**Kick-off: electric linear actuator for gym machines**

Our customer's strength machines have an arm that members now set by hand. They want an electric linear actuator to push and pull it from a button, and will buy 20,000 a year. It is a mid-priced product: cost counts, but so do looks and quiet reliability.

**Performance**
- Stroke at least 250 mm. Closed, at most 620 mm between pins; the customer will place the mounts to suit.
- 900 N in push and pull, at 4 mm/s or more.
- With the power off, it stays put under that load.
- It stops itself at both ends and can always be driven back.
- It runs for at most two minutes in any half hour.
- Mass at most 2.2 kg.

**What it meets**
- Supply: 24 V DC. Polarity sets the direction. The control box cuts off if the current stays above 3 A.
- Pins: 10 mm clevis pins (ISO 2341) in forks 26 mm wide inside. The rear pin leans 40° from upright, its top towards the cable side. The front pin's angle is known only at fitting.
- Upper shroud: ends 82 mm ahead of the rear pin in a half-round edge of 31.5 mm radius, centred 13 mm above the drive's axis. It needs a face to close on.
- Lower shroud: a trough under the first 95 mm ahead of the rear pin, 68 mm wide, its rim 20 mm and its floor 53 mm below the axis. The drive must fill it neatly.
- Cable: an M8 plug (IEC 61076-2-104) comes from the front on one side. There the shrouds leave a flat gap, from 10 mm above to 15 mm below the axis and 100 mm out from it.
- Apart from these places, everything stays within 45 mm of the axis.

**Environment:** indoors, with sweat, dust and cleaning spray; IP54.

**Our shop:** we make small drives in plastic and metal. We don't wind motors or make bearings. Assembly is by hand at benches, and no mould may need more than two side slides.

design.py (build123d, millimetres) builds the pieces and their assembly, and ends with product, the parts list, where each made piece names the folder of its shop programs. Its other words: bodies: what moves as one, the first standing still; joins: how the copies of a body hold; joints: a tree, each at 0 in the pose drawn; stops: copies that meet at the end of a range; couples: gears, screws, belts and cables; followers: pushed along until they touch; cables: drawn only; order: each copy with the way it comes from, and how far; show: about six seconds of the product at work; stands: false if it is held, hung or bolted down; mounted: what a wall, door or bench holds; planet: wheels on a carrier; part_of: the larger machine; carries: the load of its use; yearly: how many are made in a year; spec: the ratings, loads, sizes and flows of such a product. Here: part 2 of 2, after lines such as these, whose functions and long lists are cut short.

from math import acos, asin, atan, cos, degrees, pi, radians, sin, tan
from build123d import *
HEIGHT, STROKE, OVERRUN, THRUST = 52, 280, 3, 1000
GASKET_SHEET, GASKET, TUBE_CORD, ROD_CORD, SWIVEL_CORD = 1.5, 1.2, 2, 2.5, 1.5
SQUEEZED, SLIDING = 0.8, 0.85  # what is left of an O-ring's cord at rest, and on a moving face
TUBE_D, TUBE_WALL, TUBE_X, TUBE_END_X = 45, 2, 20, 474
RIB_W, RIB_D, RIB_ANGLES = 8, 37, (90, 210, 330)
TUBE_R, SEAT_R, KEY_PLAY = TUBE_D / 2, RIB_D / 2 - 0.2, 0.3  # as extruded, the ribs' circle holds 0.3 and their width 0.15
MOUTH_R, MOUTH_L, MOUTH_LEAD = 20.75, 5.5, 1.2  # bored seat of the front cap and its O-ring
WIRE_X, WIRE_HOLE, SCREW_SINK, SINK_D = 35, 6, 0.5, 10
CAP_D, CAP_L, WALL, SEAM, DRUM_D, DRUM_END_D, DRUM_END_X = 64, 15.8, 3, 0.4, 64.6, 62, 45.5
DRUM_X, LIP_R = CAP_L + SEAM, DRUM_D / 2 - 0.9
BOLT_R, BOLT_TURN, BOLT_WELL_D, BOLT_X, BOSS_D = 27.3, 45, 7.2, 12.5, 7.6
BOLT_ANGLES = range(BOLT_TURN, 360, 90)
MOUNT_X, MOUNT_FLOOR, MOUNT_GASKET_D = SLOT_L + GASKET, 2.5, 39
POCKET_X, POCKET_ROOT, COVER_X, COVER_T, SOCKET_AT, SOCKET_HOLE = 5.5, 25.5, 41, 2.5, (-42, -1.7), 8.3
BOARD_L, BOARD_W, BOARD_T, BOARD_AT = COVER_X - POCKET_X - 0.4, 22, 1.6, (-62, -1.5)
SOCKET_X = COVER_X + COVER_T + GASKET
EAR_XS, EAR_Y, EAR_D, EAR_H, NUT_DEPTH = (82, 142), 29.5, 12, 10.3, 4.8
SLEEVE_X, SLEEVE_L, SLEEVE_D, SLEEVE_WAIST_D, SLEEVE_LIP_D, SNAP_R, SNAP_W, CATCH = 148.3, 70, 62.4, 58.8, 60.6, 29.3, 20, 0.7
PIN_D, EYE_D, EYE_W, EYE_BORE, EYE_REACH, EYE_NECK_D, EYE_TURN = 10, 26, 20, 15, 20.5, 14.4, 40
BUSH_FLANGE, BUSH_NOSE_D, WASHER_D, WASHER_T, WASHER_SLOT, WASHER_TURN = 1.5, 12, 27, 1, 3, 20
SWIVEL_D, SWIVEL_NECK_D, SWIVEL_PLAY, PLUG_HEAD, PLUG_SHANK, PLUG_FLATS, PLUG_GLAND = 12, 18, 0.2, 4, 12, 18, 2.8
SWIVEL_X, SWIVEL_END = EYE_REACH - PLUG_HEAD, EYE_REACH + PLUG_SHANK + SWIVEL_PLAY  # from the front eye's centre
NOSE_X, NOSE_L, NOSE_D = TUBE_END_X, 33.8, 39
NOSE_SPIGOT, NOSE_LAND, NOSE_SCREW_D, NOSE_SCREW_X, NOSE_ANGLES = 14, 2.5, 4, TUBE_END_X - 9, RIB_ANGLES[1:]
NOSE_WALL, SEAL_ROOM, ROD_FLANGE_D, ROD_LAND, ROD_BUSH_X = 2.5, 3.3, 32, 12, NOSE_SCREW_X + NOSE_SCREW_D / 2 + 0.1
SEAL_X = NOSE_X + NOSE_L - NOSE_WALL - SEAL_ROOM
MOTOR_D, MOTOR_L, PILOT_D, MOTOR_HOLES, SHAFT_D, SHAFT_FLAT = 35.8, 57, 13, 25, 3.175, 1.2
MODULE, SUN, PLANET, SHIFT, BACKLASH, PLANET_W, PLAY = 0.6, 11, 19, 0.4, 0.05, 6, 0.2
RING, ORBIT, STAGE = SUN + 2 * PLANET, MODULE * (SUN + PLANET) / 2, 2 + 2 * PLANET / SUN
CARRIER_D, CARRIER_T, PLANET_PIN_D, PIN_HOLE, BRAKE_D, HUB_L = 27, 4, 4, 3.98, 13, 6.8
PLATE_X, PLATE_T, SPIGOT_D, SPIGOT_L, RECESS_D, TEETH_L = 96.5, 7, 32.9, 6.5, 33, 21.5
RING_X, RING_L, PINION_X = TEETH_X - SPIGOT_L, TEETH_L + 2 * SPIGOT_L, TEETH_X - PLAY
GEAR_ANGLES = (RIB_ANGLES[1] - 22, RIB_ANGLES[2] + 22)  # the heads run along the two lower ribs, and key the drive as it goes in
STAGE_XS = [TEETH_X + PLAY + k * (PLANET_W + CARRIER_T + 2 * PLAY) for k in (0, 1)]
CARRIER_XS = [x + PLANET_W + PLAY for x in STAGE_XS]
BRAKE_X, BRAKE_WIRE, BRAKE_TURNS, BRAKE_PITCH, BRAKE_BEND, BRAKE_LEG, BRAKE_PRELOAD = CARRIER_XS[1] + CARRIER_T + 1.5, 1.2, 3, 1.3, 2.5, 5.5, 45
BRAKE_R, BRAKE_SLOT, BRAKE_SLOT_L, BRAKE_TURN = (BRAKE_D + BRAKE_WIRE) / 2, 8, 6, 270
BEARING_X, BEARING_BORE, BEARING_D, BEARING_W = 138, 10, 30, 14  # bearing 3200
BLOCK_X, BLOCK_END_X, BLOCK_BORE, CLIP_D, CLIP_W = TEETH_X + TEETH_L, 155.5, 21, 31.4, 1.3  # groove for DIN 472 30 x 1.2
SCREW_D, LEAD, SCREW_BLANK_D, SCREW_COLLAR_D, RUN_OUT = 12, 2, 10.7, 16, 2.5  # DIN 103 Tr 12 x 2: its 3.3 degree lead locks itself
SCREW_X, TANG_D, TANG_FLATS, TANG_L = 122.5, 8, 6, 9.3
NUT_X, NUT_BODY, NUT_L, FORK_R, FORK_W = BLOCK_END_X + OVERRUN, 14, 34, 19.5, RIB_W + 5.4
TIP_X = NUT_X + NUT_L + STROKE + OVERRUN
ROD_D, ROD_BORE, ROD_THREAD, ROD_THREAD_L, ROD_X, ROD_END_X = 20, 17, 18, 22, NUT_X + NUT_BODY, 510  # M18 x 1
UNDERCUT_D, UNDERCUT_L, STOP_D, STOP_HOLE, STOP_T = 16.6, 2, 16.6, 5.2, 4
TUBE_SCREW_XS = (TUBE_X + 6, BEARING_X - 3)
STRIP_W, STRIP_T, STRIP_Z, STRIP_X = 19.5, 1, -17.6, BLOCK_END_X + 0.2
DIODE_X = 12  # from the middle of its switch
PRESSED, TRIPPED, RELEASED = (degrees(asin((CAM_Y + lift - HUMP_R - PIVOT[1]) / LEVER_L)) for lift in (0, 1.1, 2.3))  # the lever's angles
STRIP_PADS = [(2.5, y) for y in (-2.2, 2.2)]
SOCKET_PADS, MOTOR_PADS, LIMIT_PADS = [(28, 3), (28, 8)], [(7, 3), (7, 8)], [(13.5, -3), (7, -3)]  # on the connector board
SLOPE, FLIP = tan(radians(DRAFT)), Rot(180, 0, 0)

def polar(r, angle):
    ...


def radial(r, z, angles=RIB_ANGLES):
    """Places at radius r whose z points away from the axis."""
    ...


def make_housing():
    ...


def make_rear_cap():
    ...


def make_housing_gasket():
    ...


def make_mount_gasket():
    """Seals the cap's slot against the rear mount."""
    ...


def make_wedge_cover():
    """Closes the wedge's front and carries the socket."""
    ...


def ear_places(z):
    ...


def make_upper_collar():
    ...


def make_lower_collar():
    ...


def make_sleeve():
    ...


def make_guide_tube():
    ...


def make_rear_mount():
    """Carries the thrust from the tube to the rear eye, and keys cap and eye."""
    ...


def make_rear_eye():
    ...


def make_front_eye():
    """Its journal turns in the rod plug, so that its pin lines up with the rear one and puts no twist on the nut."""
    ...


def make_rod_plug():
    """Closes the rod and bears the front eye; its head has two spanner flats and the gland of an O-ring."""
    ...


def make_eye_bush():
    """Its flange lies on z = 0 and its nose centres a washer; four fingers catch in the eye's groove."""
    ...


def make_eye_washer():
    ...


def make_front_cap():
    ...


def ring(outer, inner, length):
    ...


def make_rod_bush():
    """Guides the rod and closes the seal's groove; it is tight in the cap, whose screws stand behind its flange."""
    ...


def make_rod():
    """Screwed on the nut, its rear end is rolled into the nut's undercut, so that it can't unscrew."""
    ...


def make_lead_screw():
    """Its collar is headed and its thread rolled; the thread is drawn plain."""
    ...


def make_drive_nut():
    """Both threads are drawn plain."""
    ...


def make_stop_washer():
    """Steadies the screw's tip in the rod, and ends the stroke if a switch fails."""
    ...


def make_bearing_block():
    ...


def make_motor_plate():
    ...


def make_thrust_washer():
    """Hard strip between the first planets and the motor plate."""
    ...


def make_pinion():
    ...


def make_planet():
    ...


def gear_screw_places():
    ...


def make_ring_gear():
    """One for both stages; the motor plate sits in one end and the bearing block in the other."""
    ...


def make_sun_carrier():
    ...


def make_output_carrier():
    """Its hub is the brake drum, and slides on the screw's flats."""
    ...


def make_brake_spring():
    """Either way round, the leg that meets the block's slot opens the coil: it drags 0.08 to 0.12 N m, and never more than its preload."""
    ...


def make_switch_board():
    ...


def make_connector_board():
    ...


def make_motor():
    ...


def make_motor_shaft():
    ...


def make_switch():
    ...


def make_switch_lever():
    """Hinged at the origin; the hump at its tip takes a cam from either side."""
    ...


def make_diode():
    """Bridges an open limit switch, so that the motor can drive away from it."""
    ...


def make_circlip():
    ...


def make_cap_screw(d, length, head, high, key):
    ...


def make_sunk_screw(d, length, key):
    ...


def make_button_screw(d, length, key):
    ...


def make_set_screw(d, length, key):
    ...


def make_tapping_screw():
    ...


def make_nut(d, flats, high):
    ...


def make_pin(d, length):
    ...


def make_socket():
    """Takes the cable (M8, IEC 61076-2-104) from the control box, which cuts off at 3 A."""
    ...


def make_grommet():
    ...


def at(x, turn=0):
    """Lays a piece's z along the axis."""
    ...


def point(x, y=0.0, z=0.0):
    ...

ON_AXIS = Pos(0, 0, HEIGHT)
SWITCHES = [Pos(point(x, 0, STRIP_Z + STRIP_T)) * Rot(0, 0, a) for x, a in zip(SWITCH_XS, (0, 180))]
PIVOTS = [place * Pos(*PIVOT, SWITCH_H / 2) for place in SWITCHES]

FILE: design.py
PLANETS = [at(x, a) * Pos(ORBIT, 0) * Rot(0, 0, -a * RING / PLANET) for x in STAGE_XS for a in (0, 120, 240)]

if __name__ == "__main__":
    rear_eye, front_eye = Pos(point(-EYE_REACH)) * Rot(EYE_TURN, 0, 0), Pos(point(ROD_END_X + EYE_REACH)) * Rot(90, 0, 180)

    sides, sunk = [side * Pos(0, 0, EYE_W / 2) for side in (Pos(), FLIP)], (GASKET + GASKET_SHEET) / 2
    bush, washer, planet, switch, lever, diode = make_eye_bush(), make_eye_washer(), make_planet(), make_switch(), make_switch_lever(), make_diode()
    dowel, collar_nut, eye_screw, gear_screw, nose_screw = make_pin(PLANET_PIN_D, 10), make_nut(5, 8, 4.7), make_cap_screw(8, 20, 13, 8, 6), make_button_screw(3, 8, 2), make_set_screw(NOSE_SCREW_D, 8, 2)
    journal_end = ROD_END_X + EYE_REACH - SWIVEL_END
    collar_screw, tube_screw, motor_screw, cap_screw = make_cap_screw(5, 20, 8.5, 5, 4), make_sunk_screw(4, 10, 2.5), make_sunk_screw(3, 10, 2), make_tapping_screw()
    assembly = Compound(children=[
        at(TUBE_X) * make_guide_tube(),  # Guide tube
        at(0) * make_housing(),  # Housing
        at(0) * make_rear_cap(),  # Rear cap
        at(DRUM_X - sunk) * make_housing_gasket(),  # Housing gasket
        at(MOUNT_X - sunk) * make_mount_gasket(),  # Mount gasket
        at(DRUM_END_X - WALL - TUBE_CORD / 2) * Torus(TUBE_R + TUBE_CORD * SQUEEZED / 2, TUBE_CORD / 2),  # Tube seal
        *[at(BOLT_X, a) * Pos(BOLT_R, 0) * FLIP * cap_screw for a in BOLT_ANGLES],  # Cap screw
        at(COVER_X) * make_wedge_cover(),  # Wedge cover
        at(SOCKET_X) * Pos(SOCKET_AT) * make_socket(),  # Socket
        at(SOCKET_X - sunk) * Pos(SOCKET_AT) * ring(12, 8, GASKET_SHEET),  # Socket seal
        at(COVER_X) * Pos(SOCKET_AT) * FLIP * make_nut(8, 13, 4),  # Socket nut
        Pos(point(POCKET_X + 0.2, BOARD_AT[0], BOARD_AT[1] - BOARD_T / 2)) * make_connector_board(),  # Connector board
        ON_AXIS * make_upper_collar(),  # Upper collar
        ON_AXIS * make_lower_collar(),  # Lower collar
        *[ON_AXIS * Pos(p) * collar_screw for p in ear_places(EAR_H)],  # Collar screw
        *[ON_AXIS * Pos(p) * FLIP * collar_nut for p in ear_places(-NUT_DEPTH)],  # Collar nut
        at(SLEEVE_X) * make_sleeve(),  # Sleeve
        at(0) * make_rear_mount(),  # Rear mount
        rear_eye * make_rear_eye(),  # Rear eye
        *[place * eye_screw for place in (at(MOUNT_X + MOUNT_FLOOR), at(journal_end - 1.6) * FLIP)],  # Eye screw
        *[eye * side * bush for eye in (rear_eye, front_eye) for side in sides],  # Eye bush
        *[rear_eye * side * Pos(0, 0, BUSH_FLANGE) * Rot(0, 0, WASHER_TURN) * washer for side in sides],  # Eye washer
        *[at(0) * p * tube_screw for x in TUBE_SCREW_XS for p in radial(TUBE_R - SCREW_SINK - 0.02, x)],  # Tube screw
        at(0) * radial(TUBE_R, WIRE_X, [180])[0] * make_grommet(),  # Grommet
        at(PLATE_X) * make_motor(),  # Motor
        at(PLATE_X) * make_motor_shaft(),  # Motor shaft
        at(PLATE_X) * make_motor_plate(),  # Motor plate
        *[at(PLATE_X + PLATE_T - 0.14) * Pos(0, side * MOTOR_HOLES / 2) * motor_screw for side in (1, -1)],  # Motor screw
        at(PINION_X) * make_pinion(),  # Pinion
        at(PLATE_X + PLATE_T) * make_thrust_washer(),  # Thrust washer
        at(RING_X) * make_ring_gear(),  # Ring gear
        *[at(RING_X) * p * gear_screw for p in gear_screw_places()],  # Gear screw
        *[place * planet for place in PLANETS],  # Planet
        *[place * Pos(0, 0, PLANET_W + PLAY + CARRIER_T) * FLIP * dowel for place in PLANETS],  # Planet pin
        at(CARRIER_XS[0]) * make_sun_carrier(),  # Sun carrier
        at(CARRIER_XS[1]) * make_output_carrier(),  # Output carrier
        at(BRAKE_X, BRAKE_TURN) * make_brake_spring(),  # Brake spring
        at(BLOCK_X) * make_bearing_block(),  # Bearing block
        at(BEARING_X) * ring(BEARING_D, 16.6, BEARING_W),  # Bearing outer ring
        at(BEARING_X) * ring(16.4, BEARING_BORE, BEARING_W),  # Bearing inner ring
        at(BEARING_X + BEARING_W) * make_circlip(),  # Circlip
        at(BEARING_X) * FLIP * make_nut(10, 16, 5),  # Lock nut
        at(SCREW_X) * make_lead_screw(),  # Lead screw
        at(TIP_X) * make_stop_washer(),  # Stop washer
        at(TIP_X + STOP_T) * make_cap_screw(5, 14, 8.5, 5, 4),  # Tip screw
        at(NUT_X) * make_drive_nut(),  # Drive nut
        at(ROD_X) * make_rod(),  # Rod
        at(ROD_END_X + PLUG_HEAD) * FLIP * make_rod_plug(),  # Rod plug
        at(ROD_END_X + PLUG_HEAD - PLUG_GLAND + SWIVEL_CORD / 2) * Torus(SWIVEL_D / 2 + SWIVEL_CORD * SQUEEZED / 2, SWIVEL_CORD / 2),  # Swivel seal
        at(journal_end) * FLIP * ring(16, 8.4, 1.6),  # Swivel washer
        front_eye * make_front_eye(),  # Front eye
        at(NOSE_X) * make_front_cap(),  # Front cap
        at(SEAL_X + SEAL_ROOM / 2) * Torus(ROD_D / 2 + ROD_CORD * SLIDING / 2, ROD_CORD / 2),  # Rod seal
        at(NOSE_X - (NOSE_LAND + MOUTH_L) / 2) * Torus(MOUTH_R - TUBE_CORD * SQUEEZED / 2, TUBE_CORD / 2),  # Nose seal
        at(ROD_BUSH_X) * make_rod_bush(),  # Rod bush
        *[at(0) * p * nose_screw for p in radial(TUBE_R - 0.2, NOSE_SCREW_X, NOSE_ANGLES)],  # Nose screw
        Pos(point(STRIP_X, 0, STRIP_Z)) * make_switch_board(),  # Switch board
        *[place * switch for place in SWITCHES],  # Limit switch
        *[place * Pos(DIODE_X, 0) * diode for place in SWITCHES],  # Diode
        *[place * Rot(0, 0, -angle) * lever for place, angle in zip(PIVOTS, (TRIPPED, RELEASED))],  # Switch lever
    ])

GREY, NYLON, ACETAL, SINTER = "#a6a8aa plastic", "PA6-GF30", "acetal (POM)", "sintered steel"
MADE = {
    "Guide tube": ("aluminium 6063-T6", "#aeaeb0 paint"), "Housing": (NYLON, GREY), "Rear cap": (NYLON, GREY), "Wedge cover": (NYLON, GREY),
    "Upper collar": (NYLON, GREY), "Lower collar": (NYLON, GREY), "Sleeve": ("PP", "#b2b4b9 plastic"), "Front cap": (NYLON, "#aeaeb0 plastic"),
    "Housing gasket": ("rubber NBR", "black rubber"), "Mount gasket": ("rubber NBR", "black rubber"),
    "Rear mount": ("aluminium A380", "aluminium"), "Rear eye": ("aluminium A380", "#aeaeb0 paint"), "Front eye": ("aluminium A380", "#aeaeb0 paint"),
    "Eye bush": ("PA6", "black plastic"), "Eye washer": ("steel DC01", "zinc steel"), "Rod bush": (ACETAL, "white plastic"),
    "Rod": ("stainless steel 304", "stainless steel"), "Drive nut": (ACETAL, "white plastic"), "Lead screw": ("bolt steel 23MnB4", "steel"), "Stop washer": ("sintered bronze", "bronze"),
    "Bearing block": ("aluminium 6061-T6", "aluminium"), "Motor plate": ("aluminium 6061-T6", "aluminium"), "Brake spring": ("spring steel", "steel"),
    "Thrust washer": ("spring steel", "steel"), "Rod plug": ("brass C360", "brass"),
    "Pinion": ("steel C45", "steel"), "Ring gear": ("steel C45", "steel"), **{name: (SINTER, "steel") for name in ("Planet", "Sun carrier", "Output carrier")},
    "Switch board": ("FR4", "green plastic"), "Connector board": ("FR4", "green plastic"),
}
MOTOR = "DC motor, 555 size, 24 V 33 W at 10% duty, 4000 rpm and 2.3 A at 80 mNm, 6000 rpm free, stalls at 250 mNm, with thermal cut-out"

SWITCH = "microswitch 12.8 x 5.8 x 6.5 with simulated-roller lever and right-angle pins, 30 V 3 A"
BEARING = {"bought": "double-row angular contact ball bearing 3200 2RS, 10 x 30 x 14, C0 4.3 kN", "finish": "steel", "material": "bearing steel 100Cr6"}

BOUGHT = {
    "Motor": {"bought": MOTOR, "finish": "zinc steel", "grams": 220, "threads": [{"male": False, "d": 3, "pitch": 0.5, "from": [0, side * MOTOR_HOLES / 2, 0], "to": [0, side * MOTOR_HOLES / 2, -5]} for side in (1, -1)]},
    "Motor shaft": {"bought": MOTOR, "finish": "steel", "material": "steel"},
    "Limit switch": {"bought": SWITCH, "finish": "black plastic", "grams": 0.5},
    "Switch lever": {"bought": SWITCH, "finish": "stainless steel", "grams": 0.1},
    "Diode": {"bought": "surface-mount rectifier diode, SMB case, 100 V 3 A", "finish": "black plastic", "grams": 0.1},
    "Socket": {"bought": "M8 panel socket, IP67, 30 V 4 A", "finish": "nickel", "grams": 5, "threads": [{"male": True, "d": 8, "pitch": 1, "from": [0, 0, 0], "to": [0, 0, -9]}]},
    "Socket seal": {"bought": "sealing washer 8 x 12 x 1.5", "finish": "black rubber", "material": "rubber NBR"}, "Socket nut": {"bought": "ISO4035 M8x1"},
    "Grommet": {"bought": "push-in grommet, bore 4, for a 6 mm hole", "finish": "black rubber", "material": "rubber EPDM"},
    "Bearing outer ring": BEARING, "Bearing inner ring": BEARING,
    "Circlip": {"bought": "circlip DIN 472 30 x 1.2", "finish": "blackened steel", "material": "spring steel", "flexible": True},  # drawn without its lugs
    "Nose screw": {"bought": "ISO4026 M4x8", "finish": "stainless steel"}, "Gear screw": {"bought": "ISO7380 M3x8"}, "Swivel washer": {"bought": "ISO7089 M8"},
    "Lock nut": {"bought": "ISO4035 M10x1"}, "Planet pin": {"bought": "ISO2338 4x10"},
    "Collar screw": {"bought": "ISO4762 M5x20", "finish": "blackened steel"}, "Collar nut": {"bought": "ISO4032 M5"},
    "Cap screw": {"bought": "TAPPING 2.9x16", "finish": "blackened steel"}, "Eye screw": {"bought": "ISO4762 M8x20"}, "Tip screw": {"bought": "ISO4762 M5x14"},
    "Tube screw": {"bought": "ISO10642 M4x10"}, "Motor screw": {"bought": "ISO10642 M3x10"},
    **{f"{name} seal": {"bought": f"ORING {size}", "material": "rubber NBR"} for name, size in (("Rod", "19.5x2.5"), ("Tube", "44.5x2"), ("Nose", "38x2"), ("Swivel", "11.5x1.5"))},
}


def thread(male, start, end, d=ROD_THREAD, pitch=1):
    return {"male": male, "d": d, "pitch": pitch, "from": [0, 0, start], "to": [0, 0, end]}


MORE = {
    "Rod": {"set": True, "threads": [thread(False, UNDERCUT_L, ROD_THREAD_L), thread(False, ROD_END_X - ROD_X, ROD_END_X - ROD_X - ROD_THREAD_L)]},
    "Drive nut": {"threads": [thread(True, NUT_L, NUT_BODY + UNDERCUT_L), thread(False, NUT_L, RUN_OUT + 0.5, SCREW_D, LEAD)]},
    "Lead screw": {"threads": [thread(True, TIP_X - SCREW_X, BLOCK_END_X + RUN_OUT - SCREW_X, SCREW_D, LEAD)]},
    "Rod plug": {"threads": [thread(True, PLUG_HEAD + PLUG_SHANK, PLUG_HEAD + UNDERCUT_L)]},
}


def copies(name, first, last):
    return [f"{name}-{k}" for k in range(first, last + 1)]


def put(names, way=None, travel=30, **more):
    names = [n if n[0] == "@" or n[-1].isdigit() else n + "-1" for n in ([names] if isinstance(names, str) else names)]
    return {"put": names, **({"from": way, "travel": travel} if way else {}), **more}


def group(name, *steps):
    return {"group": name, "steps": list(steps)}


def outward(angle):
    return [0, *polar(1, angle)]


def hinge(name, on, moves, where, **more):
    return {"name": name, "type": "hinge", "on": on, "moves": moves, "at": where, "axis": REAR, **more}


def wire(colour, *points):
    ways = [Vector(points[min(k + 1, len(points) - 1)]) - Vector(points[max(k - 1, 0)]) for k in range(len(points))]
    return {"d": 1.5, "finish": colour + " plastic", "through": [["frame", point(*p), list(way.normalized())] for p, way in zip(points, ways)]}


def on_board(pad, lift=0.0):
    return POCKET_X + 0.2 + pad[0], BOARD_AT[0] + pad[1], BOARD_AT[1] + BOARD_T / 2 + lift


def under_strip(pad):
    """Up from the tube's floor, which the wire follows beneath the drive."""
    x, y, floor = STRIP_X + pad[0], pad[1], -19.3
    return [(WIRE_X, y - 2, floor + 2), *[(at_x, y, floor) for at_x in (PLATE_X - MOTOR_L, PLATE_X, BLOCK_END_X - 2, x - 1)], (x, y, STRIP_Z)]


def to_tube(pad, along, up):
    """From the connector board through the grommet."""
    return [on_board(pad), on_board(pad, 2.4), (21 + 2 * along, -46, 2.5 + up), (30 + along, -31, up), *[(WIRE_X + along, y, up) for y in (-TUBE_R - 3, 5 - TUBE_R)]]


LEADS = ("red", 1), ("black", -1)
FRONT, REAR, ABOVE, BELOW = [1, 0, 0], [-1, 0, 0], [0, 0, 1], [0, 0, -1]
LOCKED = [*zip(copies("Tube screw", 1, 6), 3 * ["Rear mount-1"] + 3 * ["Bearing block-1"]), *zip(copies("Gear screw", 1, 4), 2 * ["Motor plate-1"] + 2 * ["Bearing block-1"]),
          *zip(copies("Motor screw", 1, 2), 2 * ["Motor-1"]), *zip(copies("Nose screw", 1, 2), 2 * ["Guide tube-1"]), *zip(copies("Collar screw", 1, 4), copies("Collar nut", 1, 4)),
          ("Socket nut-1", "Socket-1"), ("Eye screw-1", "Rear eye-1"), ("Eye screw-2", "Front eye-1"), ("Lock nut-1", "Lead screw-1"), ("Tip screw-1", "Lead screw-1"), ("Rod plug-1", "Rod-1")]
TURNS = 360 / LEAD * STAGE ** 2  # degrees of the motor for each mm of stroke

product = {
    "name": "Electric linear actuator", "yearly": 20000,
    "pieces": {**{name: {"folder": name.lower().replace(" ", "_"), "material": material, "finish": finish, **MORE.get(name, {})} for name, (material, finish) in MADE.items()}, **BOUGHT},
    "bodies": {
        "frame": ["Guide tube-1"],
        "rotor": ["Motor shaft-1", "Pinion-1"],
        "carrier": ["Sun carrier-1", *copies("Planet pin", 1, 3)],
        "spindle": ["Lead screw-1", "Output carrier-1", *copies("Planet pin", 4, 6), "Bearing inner ring-1", "Lock nut-1", "Stop washer-1", "Tip screw-1"],
        **{f"planet {k}": [f"Planet-{k}"] for k in range(1, 7)},
        "rod": ["Drive nut-1", "Rod-1", "Rod plug-1", "Swivel seal-1"],
        "eye": ["Front eye-1", "Swivel washer-1", "Eye screw-2", *copies("Eye bush", 3, 4)],
        "rear lever": ["Switch lever-1"], "front lever": ["Switch lever-2"],
    },
    "joins": [
        ["Upper collar-1", "Guide tube-1", "clamp"], ["Lower collar-1", "Guide tube-1", "clamp"], ["Sleeve-1", "Upper collar-1", "snap"], ["Sleeve-1", "Lower collar-1", "snap"],
        ["Wedge cover-1", "Housing-1", "glue"],  # epoxy, which seals it
        *[[*pair, "glue"] for pair in LOCKED],  # thread locker, which also seals the threads
        *[[screw, "Guide tube-1", "glue"] for screw in copies("Tube screw", 4, 6)], ["Eye screw-1", "Rear mount-1", "glue"],  # their heads are bedded in sealant
        ["Pinion-1", "Motor shaft-1", "press"], ["Rod bush-1", "Front cap-1", "press"], ["Rod-1", "Drive nut-1", "crimp"],
        ["Circlip-1", "Bearing block-1", "snap"], ["Grommet-1", "Guide tube-1", "snap"],
        *[[f"Planet pin-{k}", "Sun carrier-1" if k < 4 else "Output carrier-1", "press"] for k in range(1, 7)],
        *[[f"Eye bush-{k}", "Rear eye-1" if k < 3 else "Front eye-1", "snap"] for k in range(1, 5)],
        *[join for k in (1, 2) for join in ([f"Eye washer-{k}", f"Eye bush-{k}", "glue"], [f"Limit switch-{k}", "Switch board-1", "solder"], [f"Diode-{k}", "Switch board-1", "solder"])],
    ],
    "joints": [
        hinge("motor", "frame", "rotor", point(PLATE_X), range=[-OVERRUN * TURNS, (STROKE + OVERRUN) * TURNS]),  # from stop to stop; the switches cut the motor before either
        hinge("carrier", "frame", "carrier", point(CARRIER_XS[0])),
        hinge("screw", "frame", "spindle", point(BEARING_X), holds_by=["Brake spring-1", "Output carrier-1"]),  # the spring backs up the self-locking thread, in push and pull
        *[hinge(f"planet {k}", "carrier" if k < 4 else "spindle", f"planet {k}", list(p.position)) for k, p in enumerate(PLANETS, 1)],
        {"name": "stroke", "type": "slide", "on": "frame", "moves": "rod", "at": point(NUT_X), "axis": FRONT, "range": [-OVERRUN, STROKE + OVERRUN]},
        hinge("swivel", "rod", "eye", point(ROD_END_X), holds_by=["Swivel seal-1", "Front eye-1"]),
        hinge("rear switch", "frame", "rear lever", list(PIVOTS[0].position), axis=ABOVE, range=[TRIPPED - RELEASED, TRIPPED - PRESSED]),
        hinge("front switch", "frame", "front lever", list(PIVOTS[1].position), axis=ABOVE, range=[0, RELEASED - PRESSED]),
    ],
    "couples": [
        {"follows": "carrier", "drive": "motor", "ratio": 1 / STAGE, "between": ["Planet-1", "Pinion-1"], "planet": True},
        {"follows": "screw", "drive": "carrier", "ratio": 1 / STAGE, "between": ["Planet-4", "Sun carrier-1"], "planet": True},
        *[{"follows": f"planet {k}", "drive": "carrier" if k < 4 else "screw", "ratio": -RING / PLANET, "between": [f"Planet-{k}", "Ring gear-1"], "planet": True} for k in range(1, 7)],
        {"follows": "stroke", "drive": "screw", "ratio": LEAD / 360, "between": ["Drive nut-1", "Lead screw-1"]},
    ],
    "followers": [{"joint": f"{end} switch", "between": [f"Switch lever-{k}", "Drive nut-1"], "toward": -1} for k, end in ((1, "rear"), (2, "front"))],
    "stops": [{"joint": "stroke", "at": -OVERRUN, "between": ["Drive nut-1", "Bearing block-1"]}, {"joint": "stroke", "at": STROKE + OVERRUN, "between": ["Drive nut-1", "Stop washer-1"]}],
    "cables": [
        *[wire(colour, (SOCKET_X - 13, SOCKET_AT[0], SOCKET_AT[1] + side * 1.5), (26, -45, side * 1.5), (29, -51, 2 + side), on_board(pad, 2.4), on_board(pad)) for (colour, side), pad in zip(LEADS, SOCKET_PADS)],
        *[wire(colour, *to_tube(pad, 0.8 * side, 0.8), (33.5, 5 * side - 9, 6 + 3 * side), (37, side * MOTOR_HOLES / 2, 1.9)) for (colour, side), pad in zip(LEADS, MOTOR_PADS)],
        *[wire("blue", *to_tube(pad, 0.8 * side, -0.8), (WIRE_X + side, -12 - side, -9), *under_strip(end)) for side, pad, end in zip((1, -1), LIMIT_PADS, STRIP_PADS)],
    ],
    "order": [
        put("Guide tube"),
        group("strip", put("Switch board"), *[put([f"Limit switch-{k}", f"Switch lever-{k}"], ABOVE) for k in (1, 2)], put(copies("Diode", 1, 2), ABOVE)),
        put("@strip", REAR, 500),  # its two wires are soldered on beforehand, and trail along the tube's floor
        group("spindle", put("Lead screw"), put(["Bearing outer ring", "Bearing inner ring"], REAR), put("Lock nut", REAR)),
        group("output", put("Output carrier"), put(copies("Planet pin", 4, 6), REAR), put("Brake spring", FRONT)),
        group("sun", put("Sun carrier"), put(copies("Planet pin", 1, 3), REAR)),
        group("motor", put("Motor plate"), put(["Motor", "Motor shaft"], REAR), put(copies("Motor screw", 1, 2), FRONT), put("Pinion", FRONT)),
        group("drive", put("Bearing block"), put("@spindle", FRONT, 40), put("Circlip", FRONT, 330),  # screw, gears, brake, ribs and seals take lithium grease with PTFE, for life
              put("Drive nut", FRONT, TIP_X - NUT_X + 2), put("Stop washer", FRONT), put("Tip screw", FRONT), put("Rod", FRONT, 320),
              put("@output", REAR), put("Ring gear", REAR, 40), put(copies("Planet", 4, 6), REAR), put("@sun", REAR), put(copies("Planet", 1, 3), REAR), put("Thrust washer", REAR), put("@motor", REAR),
              *[put([f"Gear screw-{k + 1}", f"Gear screw-{k + 3}"], outward(a)) for k, a in enumerate(GEAR_ANGLES)]),
        put("@drive", REAR, 500, aside={"Switch lever-1": [0, -1.2, 0]}),  # with the motor's leads on; the cam presses the rear lever as it passes
        *[put(f"Tube screw-{k + 4}", outward(a)) for k, a in enumerate(RIB_ANGLES)],
        put("Grommet", outward(180), 10),
        group("nose", put("Front cap"), put("Rod seal", REAR, 50), put("Rod bush", REAR, 50), put("Nose seal", REAR)),
        put("@nose", FRONT, 60),
        *[put(f"Nose screw-{k}", outward(a)) for k, a in enumerate(NOSE_ANGLES, 1)],
        group("swivel", put("Rod plug"), put("Swivel seal", FRONT), put("Front eye", FRONT), put("Swivel washer", REAR), put("Eye screw-2", REAR)),
        put("@swivel", FRONT),
        group("tail", put("Rear cap"), put(["Housing gasket", "Mount gasket"], FRONT), put("Rear mount", FRONT), put("Rear eye", REAR), put("Eye screw", FRONT, 50)),
        put("@tail", REAR),
        *[put(f"Tube screw-{k + 1}", outward(a)) for k, a in enumerate(RIB_ANGLES)],
        group("drum", put("Housing"), put("Tube seal", REAR, 45)),
        put("@drum", FRONT, 550), put(copies("Cap screw", 1, 4), REAR, 40),
        put("Connector board", FRONT, 45),  # wired outside; the wires' slack folds in with it
        group("cover", put("Wedge cover"), put("Socket seal", FRONT), put("Socket", FRONT), put("Socket nut", REAR)),
        put("@cover", FRONT, 16),
        put("Lower collar", BELOW, 50), put("Upper collar", ABOVE, 40), put(copies("Collar nut", 1, 4), BELOW), put(copies("Collar screw", 1, 4), ABOVE),
        put("Sleeve", FRONT, 400),
        *[put(f"Eye bush-{k}", outward(a), 15) for k, a in enumerate((90 + EYE_TURN, 270 + EYE_TURN, 180, 0), 1)],
        *[put(f"Eye washer-{k}", outward(a), 10) for k, a in enumerate((90 + EYE_TURN, 270 + EYE_TURN), 1)],
    ],
    "show": [{"move": {"swivel": 90 - EYE_TURN}, "seconds": 0.6}, *[{"move": {"motor": mm * TURNS}, "seconds": 2.7, "steady": True} for mm in (STROKE, 0)]],
    "carries": [{"on": ["Front eye-1"], "newtons": THRUST, "way": REAR}],
    "spec": {"volts": 24, "watts": 55, "ip": 54, "size": [577.5, None, None], "grams": 1900,
             "work": [{"drive": "motor", "by": "motor", "out": "stroke", "travel": STROKE, "newtons": THRUST, "rated": 80}],
             "loads": [{"on": "Front eye-1", "newtons": THRUST, "way": FRONT, "at": point(ROD_END_X + EYE_REACH)}]},
    "stands": False, "mounted": ["Rear eye-1"], "part_of": "fitness machine",  # the front eye is pinned to its moving arm
}
